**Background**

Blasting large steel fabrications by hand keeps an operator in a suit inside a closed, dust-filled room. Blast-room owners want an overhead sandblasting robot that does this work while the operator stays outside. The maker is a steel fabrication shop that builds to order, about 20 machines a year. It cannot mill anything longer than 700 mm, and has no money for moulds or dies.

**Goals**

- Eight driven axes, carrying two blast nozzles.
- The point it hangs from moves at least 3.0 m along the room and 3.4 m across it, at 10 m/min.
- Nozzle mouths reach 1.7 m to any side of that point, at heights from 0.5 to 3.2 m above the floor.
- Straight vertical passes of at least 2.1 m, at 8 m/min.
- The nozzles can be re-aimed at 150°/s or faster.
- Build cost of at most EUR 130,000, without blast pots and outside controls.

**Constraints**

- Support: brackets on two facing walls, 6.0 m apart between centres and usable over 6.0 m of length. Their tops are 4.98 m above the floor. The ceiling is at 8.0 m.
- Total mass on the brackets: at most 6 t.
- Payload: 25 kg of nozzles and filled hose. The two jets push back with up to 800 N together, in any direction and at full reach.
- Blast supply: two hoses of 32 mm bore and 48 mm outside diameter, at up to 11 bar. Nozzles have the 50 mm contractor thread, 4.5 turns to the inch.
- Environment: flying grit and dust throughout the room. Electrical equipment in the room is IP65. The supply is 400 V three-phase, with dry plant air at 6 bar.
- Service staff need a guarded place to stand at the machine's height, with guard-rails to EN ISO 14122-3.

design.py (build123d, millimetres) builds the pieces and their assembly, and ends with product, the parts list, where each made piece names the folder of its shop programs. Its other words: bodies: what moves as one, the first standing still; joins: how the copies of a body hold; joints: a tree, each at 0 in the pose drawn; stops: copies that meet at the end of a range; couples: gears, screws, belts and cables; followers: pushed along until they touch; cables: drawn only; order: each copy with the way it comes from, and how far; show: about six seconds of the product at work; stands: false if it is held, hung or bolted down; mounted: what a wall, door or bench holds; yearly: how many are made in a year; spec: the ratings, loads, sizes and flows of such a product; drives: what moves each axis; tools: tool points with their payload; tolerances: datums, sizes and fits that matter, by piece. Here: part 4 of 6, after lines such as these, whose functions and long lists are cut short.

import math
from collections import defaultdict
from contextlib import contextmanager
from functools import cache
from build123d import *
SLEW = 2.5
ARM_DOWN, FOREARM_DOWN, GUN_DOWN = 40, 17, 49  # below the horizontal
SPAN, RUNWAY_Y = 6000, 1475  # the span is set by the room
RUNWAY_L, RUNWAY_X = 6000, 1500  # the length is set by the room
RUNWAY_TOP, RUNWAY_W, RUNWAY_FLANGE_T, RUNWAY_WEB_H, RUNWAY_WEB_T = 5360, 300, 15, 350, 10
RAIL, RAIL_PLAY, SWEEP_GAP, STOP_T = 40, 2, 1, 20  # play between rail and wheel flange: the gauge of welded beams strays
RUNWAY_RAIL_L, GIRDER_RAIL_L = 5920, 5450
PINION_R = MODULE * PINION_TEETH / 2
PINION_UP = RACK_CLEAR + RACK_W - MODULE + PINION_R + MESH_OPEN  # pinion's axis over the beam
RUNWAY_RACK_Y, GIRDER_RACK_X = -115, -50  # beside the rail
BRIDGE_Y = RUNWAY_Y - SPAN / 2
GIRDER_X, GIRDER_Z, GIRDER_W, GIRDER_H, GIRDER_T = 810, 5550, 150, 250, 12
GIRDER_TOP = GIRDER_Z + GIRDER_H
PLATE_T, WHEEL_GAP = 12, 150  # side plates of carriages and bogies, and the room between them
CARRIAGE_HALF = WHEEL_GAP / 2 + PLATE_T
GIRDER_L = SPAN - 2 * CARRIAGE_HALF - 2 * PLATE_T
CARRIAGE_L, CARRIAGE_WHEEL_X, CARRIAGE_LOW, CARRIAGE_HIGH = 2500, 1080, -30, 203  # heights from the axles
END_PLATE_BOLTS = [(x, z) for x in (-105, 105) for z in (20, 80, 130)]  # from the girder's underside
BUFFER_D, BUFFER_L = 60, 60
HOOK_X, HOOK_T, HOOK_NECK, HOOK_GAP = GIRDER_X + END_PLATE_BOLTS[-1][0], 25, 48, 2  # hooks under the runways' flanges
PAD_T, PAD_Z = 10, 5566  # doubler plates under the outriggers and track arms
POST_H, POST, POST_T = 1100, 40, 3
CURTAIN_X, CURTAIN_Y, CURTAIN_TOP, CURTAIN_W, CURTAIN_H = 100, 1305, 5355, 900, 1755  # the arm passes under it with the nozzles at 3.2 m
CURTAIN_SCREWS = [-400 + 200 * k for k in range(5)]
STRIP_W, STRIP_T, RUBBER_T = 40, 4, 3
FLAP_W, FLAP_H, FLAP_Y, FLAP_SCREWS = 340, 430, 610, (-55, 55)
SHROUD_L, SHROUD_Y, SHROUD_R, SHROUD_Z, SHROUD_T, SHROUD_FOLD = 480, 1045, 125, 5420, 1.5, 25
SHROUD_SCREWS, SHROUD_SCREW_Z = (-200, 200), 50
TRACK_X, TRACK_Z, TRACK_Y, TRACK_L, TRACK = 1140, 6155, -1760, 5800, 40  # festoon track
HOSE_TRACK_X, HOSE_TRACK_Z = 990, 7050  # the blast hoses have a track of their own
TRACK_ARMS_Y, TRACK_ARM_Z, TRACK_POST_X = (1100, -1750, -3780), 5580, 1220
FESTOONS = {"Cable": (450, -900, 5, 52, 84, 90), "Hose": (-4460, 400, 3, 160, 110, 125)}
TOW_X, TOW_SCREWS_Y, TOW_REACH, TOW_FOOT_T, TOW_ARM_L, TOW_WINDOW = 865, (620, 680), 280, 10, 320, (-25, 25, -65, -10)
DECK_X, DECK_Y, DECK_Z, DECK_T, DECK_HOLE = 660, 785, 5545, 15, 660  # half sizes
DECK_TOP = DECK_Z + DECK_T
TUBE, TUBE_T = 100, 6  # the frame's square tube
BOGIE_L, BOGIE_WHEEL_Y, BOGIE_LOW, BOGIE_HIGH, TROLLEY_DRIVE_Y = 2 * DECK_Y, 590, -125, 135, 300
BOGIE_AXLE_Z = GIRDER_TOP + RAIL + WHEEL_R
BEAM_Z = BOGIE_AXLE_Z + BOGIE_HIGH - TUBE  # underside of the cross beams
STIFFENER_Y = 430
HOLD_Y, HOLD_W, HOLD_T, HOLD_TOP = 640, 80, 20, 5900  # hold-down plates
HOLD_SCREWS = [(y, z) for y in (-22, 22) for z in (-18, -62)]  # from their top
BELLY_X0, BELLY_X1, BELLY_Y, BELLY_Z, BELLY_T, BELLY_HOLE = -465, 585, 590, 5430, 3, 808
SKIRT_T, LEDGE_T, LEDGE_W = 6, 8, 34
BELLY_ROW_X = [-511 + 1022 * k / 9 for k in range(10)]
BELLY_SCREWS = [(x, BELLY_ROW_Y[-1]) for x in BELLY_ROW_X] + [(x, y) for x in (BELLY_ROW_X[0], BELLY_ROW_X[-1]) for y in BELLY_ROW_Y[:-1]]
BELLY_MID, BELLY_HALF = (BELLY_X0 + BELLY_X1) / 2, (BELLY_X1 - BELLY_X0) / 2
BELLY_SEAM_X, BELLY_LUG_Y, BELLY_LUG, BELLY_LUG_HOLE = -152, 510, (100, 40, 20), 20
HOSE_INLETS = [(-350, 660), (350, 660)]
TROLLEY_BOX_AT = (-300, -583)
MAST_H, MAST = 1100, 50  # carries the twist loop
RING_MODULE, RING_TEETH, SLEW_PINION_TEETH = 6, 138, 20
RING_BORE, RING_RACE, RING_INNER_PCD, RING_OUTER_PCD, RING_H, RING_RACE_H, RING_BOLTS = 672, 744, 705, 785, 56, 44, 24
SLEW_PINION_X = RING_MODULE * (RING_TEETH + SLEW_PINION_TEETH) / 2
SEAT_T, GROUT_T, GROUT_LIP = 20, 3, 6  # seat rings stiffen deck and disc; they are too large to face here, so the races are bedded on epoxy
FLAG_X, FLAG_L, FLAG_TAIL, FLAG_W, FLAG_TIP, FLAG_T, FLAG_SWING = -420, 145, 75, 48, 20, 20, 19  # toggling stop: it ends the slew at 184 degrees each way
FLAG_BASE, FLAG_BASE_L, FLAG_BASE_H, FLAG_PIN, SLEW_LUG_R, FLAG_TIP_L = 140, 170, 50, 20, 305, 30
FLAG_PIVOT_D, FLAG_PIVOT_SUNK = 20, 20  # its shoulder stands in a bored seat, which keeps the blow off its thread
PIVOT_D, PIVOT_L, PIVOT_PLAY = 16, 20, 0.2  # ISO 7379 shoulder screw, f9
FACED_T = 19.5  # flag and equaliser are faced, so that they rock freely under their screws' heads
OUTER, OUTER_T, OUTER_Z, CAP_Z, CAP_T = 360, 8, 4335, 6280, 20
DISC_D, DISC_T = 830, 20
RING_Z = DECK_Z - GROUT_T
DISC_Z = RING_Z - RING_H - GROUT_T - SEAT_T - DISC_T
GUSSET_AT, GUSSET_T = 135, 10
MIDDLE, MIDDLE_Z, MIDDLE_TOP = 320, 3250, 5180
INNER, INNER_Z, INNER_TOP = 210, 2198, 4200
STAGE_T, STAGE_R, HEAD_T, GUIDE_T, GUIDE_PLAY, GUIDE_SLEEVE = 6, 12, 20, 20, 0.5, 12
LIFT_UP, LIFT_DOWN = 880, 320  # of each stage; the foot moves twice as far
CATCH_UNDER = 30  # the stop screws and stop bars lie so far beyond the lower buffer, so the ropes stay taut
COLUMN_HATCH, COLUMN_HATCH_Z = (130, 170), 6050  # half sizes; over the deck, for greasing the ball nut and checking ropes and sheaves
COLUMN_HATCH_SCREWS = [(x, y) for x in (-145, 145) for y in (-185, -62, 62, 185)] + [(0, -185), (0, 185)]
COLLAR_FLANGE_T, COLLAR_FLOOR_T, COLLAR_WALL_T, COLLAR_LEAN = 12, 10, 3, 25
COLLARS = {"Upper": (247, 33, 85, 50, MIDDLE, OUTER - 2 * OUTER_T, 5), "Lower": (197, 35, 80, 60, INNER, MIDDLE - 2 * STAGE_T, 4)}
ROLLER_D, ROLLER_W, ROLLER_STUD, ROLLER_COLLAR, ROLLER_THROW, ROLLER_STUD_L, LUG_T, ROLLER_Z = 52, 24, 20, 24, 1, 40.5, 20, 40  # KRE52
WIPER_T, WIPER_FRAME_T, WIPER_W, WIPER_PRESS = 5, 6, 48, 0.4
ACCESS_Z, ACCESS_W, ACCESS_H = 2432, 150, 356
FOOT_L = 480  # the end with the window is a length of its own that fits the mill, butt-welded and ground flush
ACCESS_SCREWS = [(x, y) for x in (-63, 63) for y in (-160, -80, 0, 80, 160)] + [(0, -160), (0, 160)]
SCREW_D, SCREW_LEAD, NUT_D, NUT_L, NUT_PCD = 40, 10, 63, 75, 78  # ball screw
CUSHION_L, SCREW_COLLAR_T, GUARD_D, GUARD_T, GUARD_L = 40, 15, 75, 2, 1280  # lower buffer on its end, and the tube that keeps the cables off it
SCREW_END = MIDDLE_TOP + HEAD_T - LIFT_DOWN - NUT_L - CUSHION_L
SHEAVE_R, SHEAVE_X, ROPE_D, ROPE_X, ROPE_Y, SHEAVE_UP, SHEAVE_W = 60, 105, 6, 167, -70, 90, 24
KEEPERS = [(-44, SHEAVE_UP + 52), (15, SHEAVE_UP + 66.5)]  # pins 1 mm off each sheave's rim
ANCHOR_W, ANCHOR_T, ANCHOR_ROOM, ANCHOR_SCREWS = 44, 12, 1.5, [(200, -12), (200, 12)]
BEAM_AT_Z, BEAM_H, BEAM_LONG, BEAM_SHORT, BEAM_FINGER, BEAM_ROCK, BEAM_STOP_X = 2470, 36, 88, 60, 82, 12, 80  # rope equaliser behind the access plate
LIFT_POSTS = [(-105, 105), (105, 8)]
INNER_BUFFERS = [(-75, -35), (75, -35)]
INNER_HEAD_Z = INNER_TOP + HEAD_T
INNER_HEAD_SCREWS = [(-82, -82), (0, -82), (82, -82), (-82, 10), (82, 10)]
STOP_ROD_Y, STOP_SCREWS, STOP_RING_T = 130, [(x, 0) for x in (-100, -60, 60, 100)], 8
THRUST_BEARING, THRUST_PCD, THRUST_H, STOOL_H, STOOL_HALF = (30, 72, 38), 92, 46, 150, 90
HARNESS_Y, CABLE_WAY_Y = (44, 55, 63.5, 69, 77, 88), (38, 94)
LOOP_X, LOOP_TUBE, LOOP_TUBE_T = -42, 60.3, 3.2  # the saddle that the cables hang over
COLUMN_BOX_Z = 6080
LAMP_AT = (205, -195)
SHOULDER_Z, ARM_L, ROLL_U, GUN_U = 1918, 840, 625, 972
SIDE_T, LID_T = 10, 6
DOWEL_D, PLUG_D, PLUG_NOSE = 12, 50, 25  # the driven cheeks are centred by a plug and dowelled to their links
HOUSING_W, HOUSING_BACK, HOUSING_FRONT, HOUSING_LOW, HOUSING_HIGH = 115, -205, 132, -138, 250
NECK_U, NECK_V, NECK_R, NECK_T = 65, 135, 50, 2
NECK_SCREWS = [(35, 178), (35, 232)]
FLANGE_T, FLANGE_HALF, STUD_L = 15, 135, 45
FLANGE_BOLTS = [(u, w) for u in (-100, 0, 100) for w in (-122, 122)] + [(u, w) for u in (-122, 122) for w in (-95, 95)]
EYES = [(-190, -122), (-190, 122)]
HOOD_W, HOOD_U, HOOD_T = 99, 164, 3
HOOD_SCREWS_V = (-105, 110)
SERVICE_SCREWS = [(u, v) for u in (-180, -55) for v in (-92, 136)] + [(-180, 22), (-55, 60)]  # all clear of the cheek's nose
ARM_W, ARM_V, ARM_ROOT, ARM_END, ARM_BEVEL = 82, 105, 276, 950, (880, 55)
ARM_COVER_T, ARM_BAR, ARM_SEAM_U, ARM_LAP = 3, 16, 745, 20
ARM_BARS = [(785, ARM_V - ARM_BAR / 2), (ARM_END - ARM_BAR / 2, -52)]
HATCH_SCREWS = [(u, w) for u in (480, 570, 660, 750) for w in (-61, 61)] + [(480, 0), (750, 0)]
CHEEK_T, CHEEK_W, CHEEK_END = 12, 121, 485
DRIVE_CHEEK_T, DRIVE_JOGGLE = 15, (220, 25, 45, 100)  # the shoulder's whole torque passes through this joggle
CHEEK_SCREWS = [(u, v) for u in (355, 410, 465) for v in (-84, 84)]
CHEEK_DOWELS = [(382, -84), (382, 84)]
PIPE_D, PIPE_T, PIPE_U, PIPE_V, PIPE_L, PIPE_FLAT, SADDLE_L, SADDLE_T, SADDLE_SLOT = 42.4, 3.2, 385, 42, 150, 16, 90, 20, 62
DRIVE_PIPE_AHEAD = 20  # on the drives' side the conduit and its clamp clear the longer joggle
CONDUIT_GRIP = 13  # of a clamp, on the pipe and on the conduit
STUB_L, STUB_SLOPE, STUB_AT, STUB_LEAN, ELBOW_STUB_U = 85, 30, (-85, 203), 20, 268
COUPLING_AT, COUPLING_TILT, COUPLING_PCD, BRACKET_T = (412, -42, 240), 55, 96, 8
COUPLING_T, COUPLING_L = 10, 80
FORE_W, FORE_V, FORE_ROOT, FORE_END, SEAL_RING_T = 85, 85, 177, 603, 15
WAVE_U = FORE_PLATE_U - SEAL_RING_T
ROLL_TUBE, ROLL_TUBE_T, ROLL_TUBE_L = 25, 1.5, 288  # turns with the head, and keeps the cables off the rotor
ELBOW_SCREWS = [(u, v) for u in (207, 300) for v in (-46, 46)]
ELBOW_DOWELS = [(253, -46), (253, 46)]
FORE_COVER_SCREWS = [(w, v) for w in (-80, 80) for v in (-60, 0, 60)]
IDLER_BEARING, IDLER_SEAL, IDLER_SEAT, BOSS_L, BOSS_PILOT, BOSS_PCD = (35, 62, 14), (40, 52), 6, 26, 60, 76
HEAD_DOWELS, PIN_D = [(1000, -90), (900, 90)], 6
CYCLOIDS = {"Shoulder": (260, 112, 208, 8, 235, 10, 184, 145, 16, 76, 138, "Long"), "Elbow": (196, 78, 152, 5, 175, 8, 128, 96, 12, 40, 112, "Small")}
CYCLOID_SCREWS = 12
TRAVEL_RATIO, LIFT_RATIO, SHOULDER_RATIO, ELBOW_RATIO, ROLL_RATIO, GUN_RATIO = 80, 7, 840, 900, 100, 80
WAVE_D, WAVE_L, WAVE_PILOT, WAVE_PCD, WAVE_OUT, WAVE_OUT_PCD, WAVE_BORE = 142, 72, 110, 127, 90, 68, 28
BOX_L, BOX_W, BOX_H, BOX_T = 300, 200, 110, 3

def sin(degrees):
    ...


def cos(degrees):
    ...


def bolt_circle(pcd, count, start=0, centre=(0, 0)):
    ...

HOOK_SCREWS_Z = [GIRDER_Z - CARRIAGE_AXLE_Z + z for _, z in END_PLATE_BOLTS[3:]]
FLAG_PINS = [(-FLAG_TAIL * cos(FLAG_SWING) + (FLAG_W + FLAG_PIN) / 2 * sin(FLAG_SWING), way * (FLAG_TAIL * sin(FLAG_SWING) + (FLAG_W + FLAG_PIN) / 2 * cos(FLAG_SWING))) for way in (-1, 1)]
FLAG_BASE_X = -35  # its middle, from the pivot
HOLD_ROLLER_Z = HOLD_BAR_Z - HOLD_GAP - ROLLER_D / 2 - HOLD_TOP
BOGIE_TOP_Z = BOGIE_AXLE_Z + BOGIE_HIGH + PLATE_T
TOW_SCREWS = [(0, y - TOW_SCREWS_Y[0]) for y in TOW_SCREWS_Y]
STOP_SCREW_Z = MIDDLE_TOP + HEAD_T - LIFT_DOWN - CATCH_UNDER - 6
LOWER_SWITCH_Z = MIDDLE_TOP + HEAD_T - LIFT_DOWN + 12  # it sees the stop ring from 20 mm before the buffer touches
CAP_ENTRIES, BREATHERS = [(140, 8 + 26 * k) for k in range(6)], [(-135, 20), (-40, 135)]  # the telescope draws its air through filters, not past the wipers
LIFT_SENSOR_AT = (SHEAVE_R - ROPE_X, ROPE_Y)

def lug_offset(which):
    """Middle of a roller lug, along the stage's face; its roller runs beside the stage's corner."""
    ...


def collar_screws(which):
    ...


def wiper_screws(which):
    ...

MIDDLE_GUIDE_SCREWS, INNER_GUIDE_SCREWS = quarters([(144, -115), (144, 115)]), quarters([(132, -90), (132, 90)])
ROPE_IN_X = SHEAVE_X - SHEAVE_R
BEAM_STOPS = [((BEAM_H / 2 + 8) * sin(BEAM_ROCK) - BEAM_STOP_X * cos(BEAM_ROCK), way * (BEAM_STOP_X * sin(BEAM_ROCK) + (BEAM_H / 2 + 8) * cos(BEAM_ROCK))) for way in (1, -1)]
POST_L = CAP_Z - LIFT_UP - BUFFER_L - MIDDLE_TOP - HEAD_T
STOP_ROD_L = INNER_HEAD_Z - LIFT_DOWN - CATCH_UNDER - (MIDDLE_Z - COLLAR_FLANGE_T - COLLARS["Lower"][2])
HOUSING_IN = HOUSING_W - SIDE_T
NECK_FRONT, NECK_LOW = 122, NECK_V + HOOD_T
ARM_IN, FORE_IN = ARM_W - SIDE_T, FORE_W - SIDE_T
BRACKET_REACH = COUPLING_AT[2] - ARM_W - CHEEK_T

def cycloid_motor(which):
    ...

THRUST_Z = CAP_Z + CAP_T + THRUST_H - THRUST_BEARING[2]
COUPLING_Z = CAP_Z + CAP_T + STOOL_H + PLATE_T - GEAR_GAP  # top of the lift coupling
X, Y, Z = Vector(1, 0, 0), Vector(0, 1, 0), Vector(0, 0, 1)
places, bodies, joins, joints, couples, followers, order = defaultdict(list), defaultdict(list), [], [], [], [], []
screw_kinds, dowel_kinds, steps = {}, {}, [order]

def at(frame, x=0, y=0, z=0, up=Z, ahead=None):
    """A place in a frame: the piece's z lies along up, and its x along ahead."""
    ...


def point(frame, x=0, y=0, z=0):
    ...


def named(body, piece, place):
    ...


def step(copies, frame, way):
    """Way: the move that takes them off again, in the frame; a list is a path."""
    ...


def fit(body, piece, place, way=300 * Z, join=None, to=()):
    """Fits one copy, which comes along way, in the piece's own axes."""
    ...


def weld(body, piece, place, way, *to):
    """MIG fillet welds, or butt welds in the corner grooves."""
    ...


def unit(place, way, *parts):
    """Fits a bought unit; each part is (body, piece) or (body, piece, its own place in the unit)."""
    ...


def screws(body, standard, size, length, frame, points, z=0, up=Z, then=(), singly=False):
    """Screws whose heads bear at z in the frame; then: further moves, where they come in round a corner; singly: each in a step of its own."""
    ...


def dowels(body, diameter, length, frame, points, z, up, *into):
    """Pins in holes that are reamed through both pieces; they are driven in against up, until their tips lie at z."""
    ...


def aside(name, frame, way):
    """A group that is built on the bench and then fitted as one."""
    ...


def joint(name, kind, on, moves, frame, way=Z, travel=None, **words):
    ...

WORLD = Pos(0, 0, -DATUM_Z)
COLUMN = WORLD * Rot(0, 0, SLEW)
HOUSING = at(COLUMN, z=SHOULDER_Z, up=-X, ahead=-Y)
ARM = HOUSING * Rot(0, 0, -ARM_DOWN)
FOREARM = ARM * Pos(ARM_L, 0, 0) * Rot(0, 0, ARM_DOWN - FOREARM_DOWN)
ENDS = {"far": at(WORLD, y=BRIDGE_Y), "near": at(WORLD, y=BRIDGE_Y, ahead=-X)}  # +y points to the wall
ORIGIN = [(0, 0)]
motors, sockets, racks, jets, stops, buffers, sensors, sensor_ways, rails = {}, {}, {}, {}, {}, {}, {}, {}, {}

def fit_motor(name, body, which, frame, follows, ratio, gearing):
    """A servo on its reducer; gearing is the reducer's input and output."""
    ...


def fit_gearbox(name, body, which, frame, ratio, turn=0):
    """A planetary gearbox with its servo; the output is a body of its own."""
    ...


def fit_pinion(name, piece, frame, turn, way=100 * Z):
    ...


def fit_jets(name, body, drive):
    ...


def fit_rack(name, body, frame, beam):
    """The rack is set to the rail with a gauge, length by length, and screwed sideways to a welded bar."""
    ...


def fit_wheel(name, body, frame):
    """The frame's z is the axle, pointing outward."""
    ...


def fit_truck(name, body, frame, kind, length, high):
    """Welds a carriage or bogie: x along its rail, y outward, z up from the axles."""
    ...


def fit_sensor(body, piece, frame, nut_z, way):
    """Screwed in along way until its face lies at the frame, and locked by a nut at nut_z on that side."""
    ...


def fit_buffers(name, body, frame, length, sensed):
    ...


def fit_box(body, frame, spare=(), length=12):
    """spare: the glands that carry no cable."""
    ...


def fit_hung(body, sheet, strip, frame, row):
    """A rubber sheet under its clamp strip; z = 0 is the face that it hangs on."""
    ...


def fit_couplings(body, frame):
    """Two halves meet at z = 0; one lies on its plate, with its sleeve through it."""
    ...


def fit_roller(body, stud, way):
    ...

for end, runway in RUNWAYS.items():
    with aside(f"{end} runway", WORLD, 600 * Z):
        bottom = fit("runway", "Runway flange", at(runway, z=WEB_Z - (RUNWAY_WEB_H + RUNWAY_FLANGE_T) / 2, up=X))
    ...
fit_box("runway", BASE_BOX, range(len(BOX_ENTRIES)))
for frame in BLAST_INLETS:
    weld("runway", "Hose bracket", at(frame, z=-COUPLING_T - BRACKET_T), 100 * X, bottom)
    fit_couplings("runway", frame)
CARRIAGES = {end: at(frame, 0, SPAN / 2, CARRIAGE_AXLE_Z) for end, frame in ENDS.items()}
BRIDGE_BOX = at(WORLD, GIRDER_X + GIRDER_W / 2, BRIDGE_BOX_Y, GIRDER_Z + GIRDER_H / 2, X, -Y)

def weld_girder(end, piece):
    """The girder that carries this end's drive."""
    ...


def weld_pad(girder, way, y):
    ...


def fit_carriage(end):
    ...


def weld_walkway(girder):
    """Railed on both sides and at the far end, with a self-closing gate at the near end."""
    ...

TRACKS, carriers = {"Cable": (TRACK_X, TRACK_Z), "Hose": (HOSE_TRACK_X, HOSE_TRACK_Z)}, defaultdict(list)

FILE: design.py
def fit_festoon(which, brackets):
    """End clamp, carriers and stop go in from one end."""
    (x, z), (fixed_y, tow_y, loops) = TRACKS[which], FESTOONS[which][:3]
    track = weld("bridge", "Festoon track", at(WORLD, x, TRACK_Y, z + TRACK / 2, -Y), -100 * Y, *brackets)
    way = math.copysign(1, tow_y - fixed_y)
    open_end = TRACK_Y + way * TRACK_L / 2
    for k in range(loops + 1):
        y, body = fixed_y + (tow_y - fixed_y) * k / loops, f"{which.lower()} carrier {k}" if k else "bridge"
        frame = at(WORLD, x, y, z)
        carriers[which].append((body, frame, fit(body, f"{which} carrier" if k else f"{which} end clamp", frame, (open_end + way * 200 - y) * Y, "clamp", [] if k else track)))
        if k:
            joint(body, "slide", "bridge", body, frame, Y)
            couples.append({"follows": body, "drive": "trolley", "ratio": k / loops, "cable": True})
    fit("bridge", "Track stop", at(WORLD, x, open_end - way * 20, z), 50 * way * Y, "clamp", track)


with aside("bridge", WORLD, 1000 * Z):
    with aside("walkway girder", WORLD, 600 * Z):
        gate_stops = weld_walkway(weld_girder("far", "Walkway girder"))
    far_side = fit_carriage("far")
    with aside("rack girder", WORLD, -400 * Y):
        girder = weld_girder("near", "Rack girder")
        edge, outside, brackets = GIRDER_X + GIRDER_W / 2 + PAD_T, TRACK_POST_X + POST / 2, defaultdict(list)
        for y in TRACK_ARMS_Y:
            arm = weld("bridge", "Track arm", at(WORLD, (edge + outside) / 2, y, TRACK_ARM_Z + POST / 2, X), 100 * Z, weld_pad(girder, 1, y))
            post = weld("bridge", "Track post", at(WORLD, TRACK_POST_X, y, (TRACK_ARM_Z + POST + HOSE_TRACK_Z + TRACK) / 2), 100 * Z, arm)
            for which, piece, root in (("Cable", "Track bracket", outside - POST), ("Hose", "Hose track bracket", outside)):
                x, z = TRACKS[which]
                brackets[which].append(weld("bridge", piece, at(WORLD, (root + x - TRACK / 2) / 2, y, z + TRACK + POST / 2, X), 100 * Y, post))
        for which in TRACKS:
            fit_festoon(which, brackets[which])
        fit_rack("girder", "bridge", at(WORLD, GIRDER_X + GIRDER_RACK_X, BRIDGE_Y, GIRDER_TOP, ahead=-Y), rails["Rack girder"])
    fit_carriage("near")
    for end, frame in ENDS.items():
        for x in (-GIRDER_X, GIRDER_X):
            screws("bridge", "ISO4762", 12, 25, at(frame, x, GIRDER_L / 2, GIRDER_Z, -Y), END_PLATE_BOLTS)
    hangers = [weld("bridge", "Curtain hanger", at(WORLD, CURTAIN_X + x, CURTAIN_Y + 10, CURTAIN_TOP - STRIP_W, X), -100 * X, far_side) for x in (-550, 0, 550)]
    weld("bridge", "Curtain bar", at(WORLD, CURTAIN_X, CURTAIN_Y + 5, CURTAIN_TOP - STRIP_W / 2, X), -50 * X, *hangers)
    fit_box("bridge", BRIDGE_BOX, range(3, 8))
for frame in CARRIAGES.values():
    for x in (-HOOK_X, HOOK_X):
        fit("bridge", "Runway hook", at(frame, x - HOOK_T / 2, CARRIAGE_HALF, 0, X), 100 * X)
        screws("bridge", "ISO4762", 12, 60, at(frame, x, CARRIAGE_HALF + HOOK_NECK, 0, Y, Z), [(z, 0) for z in HOOK_SCREWS_Z])
BRIDGE_TRAVEL = [RUNWAY_X + way * (RUNWAY_RAIL_L / 2 - CARRIAGE_L / 2 - BUFFER_L) for way in (-1, 1)]
joints.insert(0, {"name": "bridge", "type": "slide", "on": "runway", "moves": "bridge", "at": point(WORLD, 0, RUNWAY_Y, RUNWAY_TOP + RAIL), "axis": [1, 0, 0], "range": BRIDGE_TRAVEL})
for way in (-1, 1):
    fit_hung("bridge", "Curtain", "Long strip", at(WORLD, CURTAIN_X + way * (CURTAIN_W + 10) / 2, CURTAIN_Y, CURTAIN_TOP - STRIP_W / 2, -Y), CURTAIN_SCREWS)
for end, frame in ENDS.items():
    for way in (-X, X):
        fit("bridge", "Drive shroud", at(frame, way.X * (GIRDER_W / 2 + SHROUD_T) - GIRDER_X, SHROUD_Y - BRIDGE_Y, GIRDER_Z + SHROUD_SCREW_Z, -way, -Z), -150 * Z)
        screws("bridge", "ISO7380", 6, 12, at(frame, way.X * (GIRDER_W / 2 + SHROUD_T) - GIRDER_X, SHROUD_Y - BRIDGE_Y, GIRDER_Z + SHROUD_SCREW_Z, way), [(y, 0) for y in SHROUD_SCREWS])
    fit_hung("bridge", "Flap", "Flap strip", at(frame, -GIRDER_X, FLAP_Y - BRIDGE_Y, GIRDER_Z - STRIP_W / 2 - 8, -Y), FLAP_SCREWS)

# ---------------------------------------------------------------- trolley
TROLLEY_DRIVE = at(WORLD, GIRDER_X - CARRIAGE_HALF, -TROLLEY_DRIVE_Y, GIRDER_TOP + PINION_UP, X, -Z)
SLEW_DRIVE = at(WORLD, SLEW_PINION_X, 0, DECK_TOP, -Z)
TROLLEY_BOX = at(WORLD, *TROLLEY_BOX_AT, DECK_TOP, ahead=-X)
SLEW_RATIO = RING_TEETH / SLEW_PINION_TEETH


def pour(body, piece, place, *between):
    copy = named(body, piece, place)
    steps[-1].append({"put": [copy], "in_place": "poured"})
    joins.extend([copy, other, "glue"] for other in between)

with aside("trolley", WORLD, 1500 * Z):
    deck, beams, bogies = fit("trolley", "Deck", at(WORLD, z=DECK_Z)), [], {}
    weld("trolley", "Deck ring", at(WORLD, z=DECK_TOP), 100 * Z, deck)
    flag_base = weld("trolley", "Flag base", at(WORLD, FLAG_X + FLAG_BASE_X, 0, DECK_TOP + FLAG_BASE_H / 2, -Y), 100 * Y, deck)
    post_x, post_y = DECK_X - TUBE / 2, DECK_Y - TUBE / 2
    for way in (-1, 1):
        weld("trolley", "Deck stringer", at(WORLD, way * post_x, 0, DECK_TOP + TUBE / 2, -Y), 200 * Y, deck)
        weld("trolley", "Deck stiffener", at(WORLD, 0, way * STIFFENER_Y, DECK_TOP + TUBE / 2, X), 200 * Y, deck)
    for way in (-1, 1):
        uprights = [weld("trolley", "Upright", at(WORLD, x, way * post_y, (DECK_TOP + BEAM_Z) / 2), 200 * Z, deck) for x in (-post_x, post_x)]
        beams.append(weld("trolley", "Cross beam", at(WORLD, 0, way * post_y, BEAM_Z + TUBE / 2, way * X, way * Y), 200 * Y, *uprights))
    for way, piece in ((-1, "Walkway girder"), (1, "Rack girder")):
        bogies[piece] = at(WORLD, way * GIRDER_X, 0, BOGIE_AXLE_Z, ahead=-way * Y)
        with aside(f"bogie on the {piece.lower()}", WORLD, 300 * way * X):
            sides = fit_truck(piece, "trolley", bogies[piece], "Bogie", BOGIE_L, BOGIE_HIGH)
            for y in (-HOLD_Y, HOLD_Y):
                weld("trolley", "Hold-down pad", at(WORLD, way * (GIRDER_X - CARRIAGE_HALF), y, HOLD_TOP, -way * X, -way * Y), 50 * Z, sides[0])
        joins.extend([sides[0], beam, "weld"] for beam in beams)
    mast = weld("trolley", "Cable mast", at(WORLD, 0, post_y, BEAM_Z + TUBE + MAST_H / 2), 100 * Z, beams[1])
    weld("trolley", "Mast arm", at(WORLD, 0, post_y + MAST / 2 - (DECK_Y + 20) / 2, BEAM_Z + TUBE + MAST_H + MAST / 2, -Y), 100 * Y, mast)
    skirts, skirt_z = [], BELLY_Z + LEDGE_T
    for way in (-1, 1):
        skirts.append(weld("trolley", "Front skirt", at(WORLD, BELLY_MID, way * (BELLY_Y - SKIRT_T), skirt_z, way * Y, -way * X), -200 * Y, deck))
        skirts.append(weld("trolley", "Side skirt", at(WORLD, BELLY_MID + way * (BELLY_HALF - SKIRT_T), 0, skirt_z, way * X, way * Y), -200 * Y, deck))
    weld("trolley", "Belly ledge", at(WORLD, BELLY_MID, 0, BELLY_Z), -100 * Z, *skirts)
    race, ring_gear = unit(at(WORLD, z=RING_Z), -300 * Z, ("trolley", "Slewing ring inner"), ("column", "Slewing ring gear", Rot(0, 0, SLEW)))
    pour("trolley", "Deck grout", at(WORLD, z=DECK_Z, up=-Z), deck, race)
    screws("trolley", "ISO4762", 12, 60, WORLD, bolt_circle(RING_INNER_PCD, RING_BOLTS, 7.5), DECK_TOP + SEAT_T)
    FLAG = at(WORLD, FLAG_X, 0, DECK_TOP + FLAG_BASE_H)
    dowels("trolley", FLAG_PIN, FLAG_BASE_H + FLAG_T, FLAG, FLAG_PINS, -FLAG_BASE_H, Z, flag_base)
    flag = fit("stop flag", "Stop flag", FLAG, 50 * Z)
    fit("trolley", "Flag pivot", at(FLAG, z=-FLAG_PIVOT_SUNK), 80 * Z)
    turn = 180 / SLEW_PINION_TEETH + SLEW * SLEW_RATIO
    fit_gearbox("slew drive", "trolley", "Travel", SLEW_DRIVE, TRAVEL_RATIO, turn)
    couples.append({"follows": "slew drive shaft", "drive": "slew", "ratio": SLEW_RATIO, "between": [fit_pinion("slew drive", "Slew pinion", SLEW_DRIVE, turn, 200 * Z), ring_gear]})
    turn = -math.degrees((-TROLLEY_DRIVE_Y - BRIDGE_Y) / PINION_R)
    fit_gearbox("trolley drive", "trolley", "Travel", TROLLEY_DRIVE, TRAVEL_RATIO, turn)
    wheel = fit_pinion("trolley drive", "Travel pinion", TROLLEY_DRIVE, turn, 60 * Z)
    fit_jets("trolley drive", "trolley", TROLLEY_DRIVE)
    couples.append({"follows": "trolley drive shaft", "drive": "trolley", "ratio": -math.degrees(1 / PINION_R), "between": [wheel, racks["girder"]]})
    for k, (piece, frame) in enumerate(bogies.items()):
        for n, x in enumerate((-BOGIE_WHEEL_Y, BOGIE_WHEEL_Y)):
            fit_wheel(f"trolley wheel {2 * k + n + 1}", "trolley", at(frame, x, up=Y))
        fit_buffers(piece, "trolley", frame, BOGIE_L, k)
    fit_box("trolley", TROLLEY_BOX, range(4, 9), 16)
    DECK_COUPLINGS = [at(WORLD, x, y, DECK_TOP + COUPLING_T) for x, y in HOSE_INLETS]
    for frame in DECK_COUPLINGS:
        fit_couplings("trolley", frame)
    for way in (-1, 1):
        fit_hung("trolley", "Apron", "Long strip", at(WORLD, 0, way * DECK_Y, BEAM_Z + TUBE / 2, way * Y, -way * X), CURTAIN_SCREWS)
for way in (-1, 1):
    for y in (-HOLD_Y, HOLD_Y):
        hold = at(WORLD, way * (GIRDER_X - CARRIAGE_HALF - HOLD_T), y, HOLD_TOP, -way * X, -way * Y)
        with aside(f"counter-roller {len(places['Hold-down plate']) + 1}", hold, 100 * Z):
            fit("trolley", "Hold-down plate", hold)
            fit_roller("trolley", at(hold, 0, HOLD_ROLLER_Z, 0, -Z), 50 * Z)
        screws("trolley", "ISO4762", 12, 35, hold, HOLD_SCREWS, HOLD_T)
for which, (_, tow_y, *_) in FESTOONS.items():
    foot, rise = at(WORLD, TOW_X, tow_y + TOW_REACH, BOGIE_TOP_Z, ahead=-X), TRACKS[which][1] - TRACK_Z
    with aside(f"{which.lower()} tow arm", WORLD, [3 * Z, -200 * X]):
        below = fit("trolley", "Tow foot", foot)
        if rise:
            below = weld("trolley", "Tow post", at(foot, 0, TOW_REACH, TOW_FOOT_T + rise / 2), 100 * Z, below)
        weld("trolley", "Tow arm", at(foot, (POST - TOW_ARM_L) / 2, TOW_REACH, TOW_FOOT_T + rise + POST / 2, X), 100 * Y, below)
    screws("trolley", "ISO4762", 8, 20, foot, TOW_SCREWS, TOW_FOOT_T)
TROLLEY_TRAVEL = [BRIDGE_Y + way * (GIRDER_RAIL_L / 2 - BOGIE_L / 2 - BUFFER_L) for way in (-1, 1)]
joint("trolley", "slide", "bridge", "trolley", at(WORLD, GIRDER_X, 0, GIRDER_TOP + RAIL), Y, TROLLEY_TRAVEL)
joint("slew", "hinge", "trolley", "column", at(WORLD, z=RING_Z - RING_H / 2), Z, [-180 - SLEW, 180 - SLEW])
joint("stop flag", "hinge", "trolley", "stop flag", FLAG, Z, [-FLAG_SWING, FLAG_SWING])

# ---------------------------------------------------------------- column and telescope
FACES = [COLUMN * Rot(0, 0, 90 * k) for k in range(4)]
COLUMN_BOX = at(COLUMN, 0, OUTER / 2, COLUMN_BOX_Z, Y, Z)
LIFT_DRIVE = at(COLUMN, z=CAP_Z + CAP_T + STOOL_H + PLATE_T, up=-Z)
MIDDLE_HEAD, INNER_HEAD = at(COLUMN, z=MIDDLE_TOP + HEAD_T), at(COLUMN, z=INNER_HEAD_Z + HEAD_T)
SHEAVE_FEET = {way * SHEAVE_X: at(MIDDLE_HEAD, way * SHEAVE_X, ROPE_Y, 0, -way * Y, way * X) for way in (-1, 1)}
COLLAR_FLOOR_Z = {"Upper": OUTER_Z - COLLAR_FLANGE_T - COLLARS["Upper"][2], "Lower": MIDDLE_Z - COLLAR_FLANGE_T - COLLARS["Lower"][2]}


def build_collar(which, body):
    """A collar with its rollers and wiper; it is threaded over its stage from the top."""
    half, cut, _, _, stage = COLLARS[which][:5]
    z = COLLAR_FLOOR_Z[which]
    with aside(f"{which.lower()} collar", WORLD, 2400 * Z):
        floor = fit(body, f"{which} collar floor", at(COLUMN, z=z - COLLAR_FLOOR_T))
        for side in FACES:
            for way in (-1, 1):
                weld(body, f"{which} roller lug", at(side, 0, way * lug_offset(which), z, -Y), 150 * Y, floor)
        for side in FACES:
            weld(body, f"{which} collar wall", at(side, half, 0, z, -X, Z), -100 * Z, floor)
        for side in FACES:
            weld(body, f"{which} collar corner", at(side * Rot(0, 0, 45), (2 * half - cut) * cos(45), 0, z, -X, Z), -100 * Z, floor)
        if which == "Lower":
            for way in (-1, 1):
                stops["bar", way] = weld(body, "Stop bar", at(COLUMN, 0, way * STOP_ROD_Y, z + STOP_ROD_L / 2), 150 * Z, floor)
        for side in FACES:
            for way in (-1, 1):
                stud = at(side, stage / 2 + ROLLER_D / 2 + 0.05, way * (lug_offset(which) + LUG_T / 2), z + ROLLER_Z, way * Y, Z)
                fit_roller(body, stud, [(ROLLER_STUD_L + 1) * Z, 100 * X])
        under = z - COLLAR_FLOOR_T - WIPER_T
        for side in FACES[::2]:
            fit(body, f"{which} wiper", at(side, z=under), -50 * Z)
        for side in FACES[1::2]:
            fit(body, f"{which} wiper frame", at(side, z=under - WIPER_FRAME_T), -50 * Z)
        screws(body, "ISO7380", 6, 20, COLUMN, wiper_screws(which), under - WIPER_FRAME_T, -Z)


def screw_guide(body, head, points, length=35):
    """Steel sleeves take the screws' preload off the acetal."""
    step([named(body, "Guide sleeve", at(head, x, y, GUIDE_T)) for x, y in points], head, 40 * Z)
    screws(body, "ISO4762", 8, length, head, points, GUIDE_T + 2)


with aside("column", WORLD, -2600 * Z):
    flange = fit("column", "Upper collar flange", at(COLUMN, z=OUTER_Z - COLLAR_FLANGE_T))
    walls = [weld("column", "Column plate", at(COLUMN, (2 - k) * (OUTER - OUTER_T) / 2 - OUTER_T / 2, 0, OUTER_Z, X), 100 * (2 - k) * Z, flange) if k % 2
             else weld("column", "Column back plate" if k else "Column front plate", at(side, 0, OUTER_T - OUTER / 2, OUTER_Z, -Y), 100 * Z, flange) for k, side in enumerate(FACES)]
    joins.extend([walls[k], walls[k - 1], "weld"] for k in range(4))
    plate = weld("column", "Column disc", at(COLUMN, z=DISC_Z), 1000 * Z, *walls)
    seat = weld("column", "Disc ring", at(COLUMN, z=DISC_Z + DISC_T), 1000 * Z, plate)
    slew_lug = weld("column", "Slew lug", at(COLUMN, z=DECK_TOP + FLAG_BASE_H), 100 * X, walls[1])
    for k, side in enumerate(FACES):
        for way in (-1, 1):
            weld("column", "Gusset", at(side, way * GUSSET_AT + GUSSET_T / 2, -OUTER / 2, DISC_Z, -X, -Y), 300 * X, plate, walls[k])
    STOP_PAD = at(COLUMN, 0, OUTER / 2, STOP_SCREW_Z, Y)
    weld("column", "Stop pad", STOP_PAD, 50 * Z, walls[2])
    cap = weld("column", "Column cap", at(COLUMN, z=CAP_Z), 100 * Z, *walls)
    legs = [weld("column", "Stool leg", at(COLUMN, way * (STOOL_HALF - SIDE_T), 0, CAP_Z + CAP_T, way * X, way * Y), 200 * Y, cap) for way in (-1, 1)]
    weld("column", "Stool top", at(COLUMN, z=CAP_Z + CAP_T + STOOL_H), 100 * Z, *legs)
    LIFT_SENSOR, LOWER_SWITCH = at(COLUMN, *LIFT_SENSOR_AT, CAP_Z, -Z), at(COLUMN, 0, OUTER / 2 - OUTER_T, LOWER_SWITCH_Z, -Y)
    fit_sensor("column", "Limit sensor", LIFT_SENSOR, -CAP_T, -70 * Z)
    fit_sensor("column", "Limit switch", LOWER_SWITCH, -OUTER_T, -50 * Z)
    for x, y in BREATHERS:
        fit("column", "Breather", at(COLUMN, x, y, CAP_Z + CAP_T), 30 * Z)
    for x, y in CAP_ENTRIES:
        fit("column", "Cable gland", at(COLUMN, x, y, CAP_Z + CAP_T), 30 * Z)
    fit("column", "Thrust housing", at(COLUMN, z=CAP_Z + CAP_T), 200 * Z)
    with aside("middle stage", WORLD, -2200 * Z):
        flange = fit("middle stage", "Lower collar flange", at(COLUMN, z=MIDDLE_Z - COLLAR_FLANGE_T))
        tube = weld("middle stage", "Middle stage", at(COLUMN, z=(MIDDLE_Z + MIDDLE_TOP) / 2), 100 * Z, flange)
        head, lugs = weld("middle stage", "Middle head", at(COLUMN, z=MIDDLE_TOP), 100 * Z, tube), {}
        for x in (-SHEAVE_X, SHEAVE_X):
            lugs[x] = [weld("middle stage", "Sheave lug", at(SHEAVE_FEET[x], z=z), 150 * Y, head) for z in (SHEAVE_W / 2 + 0.5, -SHEAVE_W / 2 - 0.5 - SIDE_T)]
        for x, y in LIFT_POSTS:
            weld("middle stage", "Buffer post", at(MIDDLE_HEAD, x, y), 150 * Z, head)
        build_collar("Upper", "column")
        fit("middle stage", "Stop ring", MIDDLE_HEAD, 200 * Z)
        fit("middle stage", "Middle guide", at(MIDDLE_HEAD, z=STOP_RING_T), 200 * Z)
        screw_guide("middle stage", at(MIDDLE_HEAD, z=STOP_RING_T), MIDDLE_GUIDE_SCREWS, 45)
        for x in (-SHEAVE_X, SHEAVE_X):
            pin = at(MIDDLE_HEAD, x, ROPE_Y, SHEAVE_UP, Y)
            fit("middle stage", "Sheave", pin, -150 * Y)
            screws("middle stage", "ISO4762", 12, 65, pin, ORIGIN, -SHEAVE_W / 2 - 0.5 - SIDE_T, -Z)
            fit("middle stage", "Sheave nut", at(pin, z=SHEAVE_W / 2 + 0.5 + SIDE_T), [21 * Z, -100 * Y])
            dowels("middle stage", PIN_D, SHEAVE_W + 1 + 2 * SIDE_T, SHEAVE_FEET[x], KEEPERS, -SHEAVE_W / 2 - 0.5 - SIDE_T, Z, *lugs[x])
        for x, y in LIFT_POSTS:
            buffers["lift"] = fit("middle stage", "Buffer", at(MIDDLE_HEAD, x, y, POST_L), 40 * Z)
        with aside("ball screw", WORLD, 500 * Z):
            ball_nut_copy, ball_screw_copy = unit(MIDDLE_HEAD, Z, ("middle stage", "Ball nut"), ("lift shaft", "Ball screw", Pos(0, 0, THRUST_Z - MIDDLE_TOP - HEAD_T)))
            cushion = fit("lift shaft", "Screw cushion", at(COLUMN, z=SCREW_END), -50 * Z, "press", ball_screw_copy)
            fit("lift shaft", "Screw collar", at(COLUMN, z=SCREW_END - SCREW_COLLAR_T), -50 * Z)
            screws("lift shaft", "ISO4762", 16, 45, COLUMN, ORIGIN, SCREW_END - SCREW_COLLAR_T, -Z)
        screws("middle stage", "ISO4762", 8, 30, MIDDLE_HEAD, bolt_circle(NUT_PCD + 6, 6), 14)
        with aside("inner stage", WORLD, -1300 * Z):
            foot = fit("inner stage", "Inner stage foot", at(COLUMN, z=INNER_Z + FOOT_L / 2))
            ACCESS = at(COLUMN, 0, STAGE_T - INNER / 2, ACCESS_Z, -Y)
            weld("inner stage", "Access frame", at(ACCESS, z=-LID_T), -500 * Y, foot)
            EQUALISER = at(COLUMN, 0, ROPE_Y + (PIVOT_L + PIVOT_PLAY) / 2, BEAM_AT_Z, -Y)
            with aside("equaliser bracket", WORLD, 300 * Z):
                joins.append([fit("inner stage", "Equaliser bracket", at(EQUALISER, z=-PLATE_T)), foot, "weld"])
                beam_stops = screws("inner stage", "ISO4762", 10, 12, EQUALISER, BEAM_STOPS)
            weld("inner stage", "Foot flange", at(COLUMN, z=INNER_Z - FLANGE_T), -100 * Z, foot)
            tube = weld("inner stage", "Inner stage", at(COLUMN, z=(INNER_Z + FOOT_L + INNER_TOP) / 2), 100 * Z, foot)
            with aside("inner cap", WORLD, (GUARD_L + 50) * Z):
                cap = fit("inner stage", "Inner cap", at(COLUMN, z=INNER_TOP), join="weld", to=tube)
                weld("inner stage", "Screw guard", at(COLUMN, z=INNER_TOP - GUARD_L), -50 * Z, cap)
            build_collar("Lower", "middle stage")
            with aside("inner head", WORLD, 100 * Z):
                inner_head = fit("inner stage", "Inner head", at(COLUMN, z=INNER_HEAD_Z))
                weld("inner stage", "Cable saddle", at(INNER_HEAD, LOOP_X, CABLE_WAY_Y[1], -HEAD_T / 2, -Y), 100 * Y, inner_head)
            screws("inner stage", "ISO4762", 10, 35, INNER_HEAD, INNER_HEAD_SCREWS)
            fit("inner stage", "Inner guide", INNER_HEAD, 100 * Z)
            screw_guide("inner stage", INNER_HEAD, INNER_GUIDE_SCREWS)
            ROPE_SWITCH = at(EQUALISER, BEAM_FINGER, 0, -2)
            fit_sensor("inner stage", "Limit switch", ROPE_SWITCH, 2 - PLATE_T, [-15 * Z, -350 * Y])
            equaliser = fit("equaliser", "Equaliser", at(EQUALISER, z=(PIVOT_L + PIVOT_PLAY - FACED_T) / 2), [11 * Z, -350 * Y])
            fit("inner stage", "Shoulder screw", EQUALISER, 100 * Z)
            TERMINALS_AT = {side: at(COLUMN, side * ROPE_IN_X, ROPE_Y, BEAM_AT_Z) for side in (-1, 1)}
            for side, frame in TERMINALS_AT.items():
                with aside(f"rope end {side}", WORLD, 1900 * Z):
                    fit("equaliser", "Rope terminal", frame)
                    fit("equaliser", "Nut M10", at(frame, z=BEAM_H / 2), -80 * Z)
                fit("equaliser", "Nut M10", at(frame, z=-BEAM_H / 2, up=-Z), 50 * Z)
            for x, y in INNER_BUFFERS:
                buffers["telescope"] = fit("inner stage", "Buffer", at(INNER_HEAD, x, y), 50 * Z)
        screws("middle stage", "ISO4762", 8, 25, COLUMN, collar_screws("Lower"), MIDDLE_Z, singly=True)
    screws("column", "ISO4762", 8, 25, COLUMN, collar_screws("Upper"), OUTER_Z, singly=True)
    screws("column", "ISO4762", 12, 30, STOP_PAD, STOP_SCREWS, PLATE_T)
    for way in (-X, X):
        anchor = at(COLUMN, 0, ROPE_Y, OUTER_Z, ahead=way)
        fit("column", "Rope anchor", anchor, 60 * X)
        screws("column", "ISO4762", 8, 20, anchor, ANCHOR_SCREWS, ANCHOR_T)
    hatch = at(COLUMN, 0, -OUTER / 2, COLUMN_HATCH_Z, -Y)
    fit("column", "Column hatch", hatch, 50 * Z)
    screws("column", "ISO7380", 6, 10, hatch, COLUMN_HATCH_SCREWS, 3)
    fit("column", "V-ring", at(COLUMN, z=DISC_Z), -20 * Z, "glue", plate)
    fit("column", "Signal lamp", at(COLUMN, *LAMP_AT, OUTER_Z), 40 * Z)
    unit(at(COLUMN, z=THRUST_Z), 200 * Z, ("lift shaft", "Thrust bearing inner"), ("column", "Thrust bearing outer"))
    fit("lift shaft", "Lock nut", at(COLUMN, z=THRUST_Z + THRUST_BEARING[2]), 150 * Z)
    fit("column", "Thrust cover", at(COLUMN, z=CAP_Z + CAP_T + THRUST_H), 150 * Z)
    screws("column", "ISO4762", 8, 65, COLUMN, bolt_circle(THRUST_PCD, 4, 45), CAP_Z + CAP_T + THRUST_H + 6, then=[120 * Z])
    fit("lift shaft", "Lift coupling", at(COLUMN, z=COUPLING_Z), 150 * Z)
    fit_gearbox("lift", "column", "Lift", LIFT_DRIVE, LIFT_RATIO)
    box = fit_box("column", COLUMN_BOX)
    fit("column", "Trunk plug", at(COLUMN_BOX, -BOX_L / 2 - 14, 10, 60, -X, Y), 25 * Z, "press", box)
pour("column", "Disc grout", at(COLUMN, z=DISC_Z + DISC_T + SEAT_T), seat, ring_gear)
screws("column", "ISO4762", 12, 65, COLUMN, bolt_circle(RING_OUTER_PCD, RING_BOLTS, 7.5), DISC_Z, -Z)
followers.append({"joint": "stop flag", "between": [flag, slew_lug], "pushed": True})
BELLY = at(WORLD, BELLY_MID, 0, BELLY_Z - BELLY_T)
for piece, way, ends in (("Belly plate", -1, (-1, 1)), ("Belly left quarter", 1, [-1]), ("Belly right quarter", 1, [1])):
    with aside(piece.lower(), WORLD, [-20 * Z, 700 * way * Y]):
        plate = fit("trolley", piece, at(BELLY, z=BELLY_T * (way < 0), up=way * Z))
        for end in ends:
            weld("trolley", "Belly lug", at(BELLY, end * BELLY_ROW_X[-1] + BELLY_LUG[2] / 2, way * BELLY_LUG_Y, 0, -X), 50 * Y, plate)
for way in (-1, 1):
    screws("trolley", "ISO4762", 6, 12, BELLY, [(x, way * y) for x, y in BELLY_SCREWS], 0, -Z)
joint("lift", "slide", "column", "middle stage", at(COLUMN, z=OUTER_Z), Z, [-LIFT_DOWN, LIFT_UP])
joint("telescope", "slide", "middle stage", "inner stage", at(COLUMN, z=MIDDLE_Z), Z, [-LIFT_DOWN - CATCH_UNDER, LIFT_UP])
joint("equaliser", "hinge", "inner stage", "equaliser", EQUALISER, Z, [-BEAM_ROCK, BEAM_ROCK], holds_by="load")
couples.append({"follows": "lift shaft", "drive": "lift", "ratio": 360 / SCREW_LEAD, "between": [ball_screw_copy, ball_nut_copy], "unit": True})
couples.append({"follows": "telescope", "drive": "lift", "ratio": 1, "cable": True})  # the two wire ropes over the sheaves


# ---------------------------------------------------------------- shoulder and elbow
def fit_cycloid(which, body, link, frame, link_frame, way):
    """The reducer's output stands as its link does."""
    motor = cycloid_motor(which)
    turn = frame.inverse() * link_frame
    _, output, coupling = unit(frame, way, (body, f"{which} reducer case"), (link, f"{which} reducer output", turn), (f"{which.lower()} rotor", f"{which} reducer input", motor))
    return frame * motor, [coupling, output]


def fit_boss(link, frame):
    """z = 0 is an idler cheek's outside."""
    fit(link, "Idler seal", at(frame, z=-7), -20 * Z, "press", fit(link, "Pivot boss", frame, 50 * Z))
    screws(link, "ISO10642", 5, 20, frame, bolt_circle(BOSS_PCD, 4, 45), -CHEEK_T, -Z)


def fit_idler(body, link, frame, boss):
    unit(at(frame, z=IDLER_SEAT), 50 * Z, (body, "Idler bearing inner"), (link, "Idler bearing outer"))
    fit(body, "Stub washer", at(frame, z=IDLER_SEAT + IDLER_BEARING[2]), 30 * Z)
    screws(body, "ISO10642", 8, 25, frame, ORIGIN, BOSS_L)
    fit(link, "Pivot cap", at(frame, z=BOSS_L), 30 * Z, "press", boss)


def stub_place(frame, u, v, w, heading):
    """A conduit stub on the face at w, leaning toward heading."""
    normal, along = Z * math.copysign(1, w), Vector(cos(heading), sin(heading), 0)
    return at(frame, u, v, w, along * cos(STUB_SLOPE) + normal * sin(STUB_SLOPE), along * sin(STUB_SLOPE) - normal * cos(STUB_SLOPE))


def clamp_on(body, place, pipe):
    fit(body, "Conduit clamp", place, (CONDUIT_GRIP + 1) * Z, "clamp", pipe)


SIDES = (1, -1)  # the nozzles' side, and the drives' side
HOUSING_STUBS = {side: stub_place(HOUSING, *STUB_AT, side * HOUSING_W, 270 - STUB_LEAN) for side in SIDES}
ELBOW_STUBS = {side: stub_place(FOREARM, ELBOW_STUB_U, 0, side * (FORE_W + CHEEK_T), 180) for side in SIDES}
CHEEK_FACE, PIPE_AT = {1: ARM_W + CHEEK_T, -1: ARM_W + DRIVE_CHEEK_T}, {1: PIPE_U, -1: PIPE_U + DRIVE_PIPE_AHEAD}
PIPE_W = {side: side * (CHEEK_FACE[side] + SADDLE_T + PIPE_FLAT) for side in SIDES}
PIPES = {side: at(ARM, PIPE_AT[side], PIPE_V, PIPE_W[side], X, -side * Z) for side in SIDES}
COUPLINGS = {side: at(ARM, *COUPLING_AT[:2], side * (CHEEK_FACE[side] + BRACKET_REACH), Vector(cos(COUPLING_TILT), sin(COUPLING_TILT), 0), side * Z) for side in SIDES}

# The shoulder's servo comes out upward, once the arm has been lowered on its eye bolts.
with aside("shoulder housing", WORLD, -400 * Z):
    bottom = fit("inner stage", "Housing bottom", at(HOUSING, y=HOUSING_LOW, up=Y))
    sides = {-1: weld("inner stage", "Housing drive side", at(HOUSING, z=-HOUSING_W), -100 * Z, bottom), 1: weld("inner stage", "Housing idler side", at(HOUSING, z=HOUSING_IN), 100 * Z, bottom)}
    weld("inner stage", "Housing back", at(HOUSING, HOUSING_BACK, up=X, ahead=-Z), -100 * Z, *sides.values())
    weld("inner stage", "Housing flange", at(HOUSING, y=HOUSING_HIGH, up=Y), 100 * Z, *sides.values())
    for v in (NECK_LOW, HOUSING_HIGH - SIDE_T):
        weld("inner stage", "Neck rib", at(HOUSING, y=v, up=Y), 100 * X, *sides.values())
    weld("inner stage", "Shoulder stub", at(HOUSING, z=HOUSING_W), 50 * Z, sides[1])
    stubs = {side: weld("inner stage", "Conduit stub", HOUSING_STUBS[side], 60 * Z, sides[side]) for side in SIDES}
    motor, gearing = fit_cycloid("Shoulder", "inner stage", "main arm", at(HOUSING, z=-HOUSING_IN, ahead=Y), at(ARM, z=-HOUSING_IN), [8.5 * Z, -400 * Y])
    screws("inner stage", "ISO10642", 10, 25, HOUSING, bolt_circle(CYCLOIDS["Shoulder"][4], CYCLOID_SCREWS, 15), -HOUSING_W, -Z)
    fit_motor("shoulder", "inner stage", "Long", motor, "shoulder", SHOULDER_RATIO, gearing)
    with aside("hood", HOUSING, 100 * X):
        frame = fit("inner stage", "Hood frame", at(HOUSING, HOUSING_FRONT, up=X, ahead=-Z))
        hood = weld("inner stage", "Hood", at(HOUSING, HOUSING_FRONT + HOOD_T, 0, -HOOD_W), 100 * X, frame)
        weld("inner stage", "Hood top", at(HOUSING, y=NECK_V, up=Y), 50 * Z, hood, frame)
        weld("inner stage", "Hood bottom", at(HOUSING, y=HOUSING_LOW, up=Y), -50 * Z, hood)
    screws("inner stage", "ISO7380", 5, 12, at(HOUSING, HOUSING_FRONT + HOOD_T, up=X, ahead=-Z), [(way * (HOUSING_W - SIDE_T / 2), v) for way in SIDES for v in HOOD_SCREWS_V])
    fit("inner stage", "Neck cover", at(HOUSING, NECK_SCREWS[0][0], 0, -HOUSING_W - NECK_T), 200 * X)
    for side in SIDES:
        fit("inner stage", "Neck strip", at(HOUSING, z=side * (HOUSING_W + NECK_T + HOOD_T / 2) - HOOD_T / 2), 20 * side * Z)
        screws("inner stage", "ISO7380", 5, 12, HOUSING, NECK_SCREWS, side * (HOUSING_W + NECK_T + HOOD_T), side * Z)
    fit("inner stage", "Service cover", at(HOUSING, z=HOUSING_W), [3 * Z, -300 * Y])
    screws("inner stage", "ISO7380", 4, 10, HOUSING, SERVICE_SCREWS, HOUSING_W + 2)
    for side in SIDES:
        clamp_on("inner stage", at(HOUSING_STUBS[side], z=STUB_L), stubs[side])
    for u, w in EYES:
        fit("inner stage", "Eye bolt", at(HOUSING, u, HOUSING_HIGH + FLANGE_T, w, Y, Z), 40 * Z)
    FOOT = at(HOUSING, y=INNER_Z - SHOULDER_Z, up=Y)
    step([named("inner stage", "Stud M10", at(FOOT, u, w, STUD_L - 2 * FLANGE_T)) for u, w in FLANGE_BOLTS], FOOT, 30 * Z)
for u, w in FLANGE_BOLTS:
    fit("inner stage", "Nut M10", at(FOOT, u, w), 30 * Z)
fit("inner stage", "Access plate", ACCESS, 50 * Z)
screws("inner stage", "ISO10642", 5, 12, ACCESS, ACCESS_SCREWS, STAGE_T)
joint("shoulder", "hinge", "inner stage", "main arm", HOUSING, Z, [ARM_DOWN - 130, ARM_DOWN + 40])

pipes, cheeks = {}, {}


def fit_shoulder_cheek(side):
    with aside(f"shoulder {'idler' if side > 0 else 'drive'} cheek", ARM, 100 * side * Z):
        cheek = cheeks[side] = fit("main arm", f"Shoulder {'idler' if side > 0 else 'drive'} cheek", at(ARM, z=side * CHEEK_W, up=side * Z))
        weld("main arm", "Hose bracket", at(COUPLINGS[side], z=-COUPLING_T - BRACKET_T), 100 * X, cheek)
        saddle = weld("main arm", "Pipe saddle", at(ARM, PIPE_AT[side], PIPE_V, side * CHEEK_FACE[side], side * Z), 50 * Z, cheek)
        pipes[side] = weld("main arm", "Conduit pipe", PIPES[side], [-6 * X, 150 * side * Y], saddle)
        if side > 0:
            fit_boss("main arm", at(ARM, z=CHEEK_W + CHEEK_T))


fit("main arm", "Pilot plug", at(ARM, z=-CHEEK_W), -50 * Z)
fit("main arm", "Shoulder spacer", at(ARM, z=-CHEEK_W), -50 * Z)
fit_shoulder_cheek(-1)
screws("main arm", "ISO4762", 10, 35, ARM, bolt_circle(*CYCLOIDS["Shoulder"][7:9]), -CHEEK_W - DRIVE_CHEEK_T, -Z)

with aside("main arm", ARM, 300 * Z):
    bottom = fit("main arm", "Arm bottom", at(ARM, y=-ARM_V, up=Y))
    sides = {-1: weld("main arm", "Arm drive side", at(ARM, z=-ARM_W), -100 * Z, bottom), 1: weld("main arm", "Arm idler side", at(ARM, z=ARM_IN), 100 * Z, bottom)}
    weld("main arm", "Arm top", at(ARM, y=ARM_V - LID_T, up=Y), 100 * Z, *sides.values())
    weld("main arm", "Arm root plate", at(ARM, ARM_ROOT, up=X, ahead=-Z), -100 * Z, *sides.values())
    weld("main arm", "Elbow stub", at(ARM, ARM_L, 0, ARM_W), 50 * Z, sides[1])
    with aside("elbow drive", ARM, [5.5 * Z, 500 * X]):
        motor, gearing = fit_cycloid("Elbow", "main arm", "forearm", at(ARM, ARM_L, 0, -ARM_IN, ahead=-X), at(FOREARM, z=-ARM_IN), Z)
        fit_motor("elbow", "main arm", "Small", motor, "elbow", ELBOW_RATIO, gearing)
    screws("main arm", "ISO10642", 8, 25, ARM, bolt_circle(CYCLOIDS["Elbow"][4], CYCLOID_SCREWS, 15, (ARM_L, 0)), -ARM_W, -Z)
    hatch = at(ARM, y=-ARM_V - ARM_COVER_T, up=Y)
    fit("main arm", "Arm hatch", hatch, -50 * Z)
    screws("main arm", "ISO7380", 5, 8, hatch, HATCH_SCREWS, 0, -Z)
    with aside("arm end cover", ARM, 100 * (X + Y)):
        cover = fit("main arm", "Arm end cover", at(ARM, ARM_END + ARM_COVER_T, -ARM_V, 0, -X))
        for u, v in ARM_BARS:
            weld("main arm", "Cover bar", at(ARM, u, v), -50 * (X + Y), cover)
    for side in SIDES:
        screws("main arm", "ISO10642", 5, 20, ARM, ARM_BARS, side * ARM_W, side * Z)
screws("main arm", "ISO4762", 10, 25, ARM, CHEEK_SCREWS, -CHEEK_FACE[-1], -Z, singly=True)
dowels("main arm", DOWEL_D, 20, ARM, CHEEK_DOWELS, -ARM_IN - 1, -Z, cheeks[-1], sides[-1])
fit_shoulder_cheek(1)
screws("main arm", "ISO4762", 10, 25, ARM, CHEEK_SCREWS, ARM_W + CHEEK_T, singly=True)
fit_idler("inner stage", "main arm", at(ARM, z=CHEEK_W + CHEEK_T), "Pivot boss-1")
for side in SIDES:
    for way in (Z, -Z):
        clamp_on("main arm", at(PIPES[side], z=way.Z * PIPE_L / 2, up=way), pipes[side])
    fit_couplings("main arm", COUPLINGS[side])
joint("elbow", "hinge", "main arm", "forearm", FOREARM, Z, [FOREARM_DOWN - ARM_DOWN - 110, FOREARM_DOWN - ARM_DOWN + 110])


# ---------------------------------------------------------------- forearm, head and gun
def fit_elbow_cheek(side):
    with aside(f"elbow {'idler' if side > 0 else 'drive'} cheek", FOREARM, 100 * side * Z):
        cheek = cheeks[side] = fit("forearm", f"Elbow {'idler' if side > 0 else 'drive'} cheek", at(FOREARM, z=side * FORE_W, up=side * Z))
        clamp_on("forearm", at(ELBOW_STUBS[side], z=STUB_L), weld("forearm", "Conduit stub", ELBOW_STUBS[side], 60 * Z, cheek))
        if side > 0:
            fit_boss("forearm", at(FOREARM, z=FORE_W + CHEEK_T))


ROLL = at(FOREARM, WAVE_U, up=X, ahead=-Z)
fit("forearm", "Pilot plug", at(FOREARM, z=-FORE_W), -50 * Z)
fit("forearm", "Elbow spacer", at(FOREARM, z=-FORE_W), -50 * Z)
fit_elbow_cheek(-1)
screws("forearm", "ISO4762", 10, 35, FOREARM, bolt_circle(*CYCLOIDS["Elbow"][7:9]), -FORE_W - CHEEK_T, -Z)
with aside("forearm", FOREARM, 300 * Z):
    bottom = fit("forearm", "Forearm lid", at(FOREARM, y=-FORE_V, up=Y))
    sides = [weld("forearm", "Forearm side", at(FOREARM, z=w), 100 * way * Z, bottom) for way, w in ((-1, -FORE_W), (1, FORE_IN))]
    weld("forearm", "Forearm lid", at(FOREARM, y=FORE_V - LID_T, up=Y), 100 * Z, *sides)
    weld("forearm", "Forearm front", at(ROLL, z=SEAL_RING_T), 100 * Z, *sides)
    with aside("roll drive", FOREARM, -500 * X):
        _, output, coupling = unit(ROLL, Z, ("forearm", "Roll reducer case"), ("head", "Roll reducer output"), ("roll rotor", "Roll reducer input", Pos(0, 0, -WAVE_L)))
        fit_motor("roll", "forearm", "Hollow", at(ROLL, z=-WAVE_L), "roll", -ROLL_RATIO, [coupling, output])
        with aside("seal ring", ROLL, 50 * Z):
            fit("forearm", "Roll seal", at(ROLL, z=5), -50 * Z, "press", fit("forearm", "Seal ring", ROLL))
    screws("forearm", "ISO4762", 6, 40, ROLL, bolt_circle(WAVE_PCD, 8, 22.5), SEAL_RING_T + PLATE_T)
    rear = at(FOREARM, FORE_ROOT - 3, up=X, ahead=-Z)
    fit("forearm", "Forearm cover", rear, -50 * Z)
    screws("forearm", "ISO7380", 4, 10, rear, FORE_COVER_SCREWS, 0, -Z)
screws("forearm", "ISO4762", 10, 25, FOREARM, ELBOW_SCREWS, -FORE_W - CHEEK_T, -Z)
dowels("forearm", DOWEL_D, 20, FOREARM, ELBOW_DOWELS, -FORE_IN - 1, -Z, cheeks[-1], sides[0])
fit_elbow_cheek(1)
screws("forearm", "ISO4762", 10, 25, FOREARM, ELBOW_SCREWS, FORE_W + CHEEK_T)
fit_idler("main arm", "forearm", at(FOREARM, z=FORE_W + CHEEK_T), "Pivot boss-2")
joint("roll", "hinge", "forearm", "head", ROLL, Z, [-180, 180])

ROLL_TUBE_U = ROLL_U + 5 - ROLL_TUBE_L
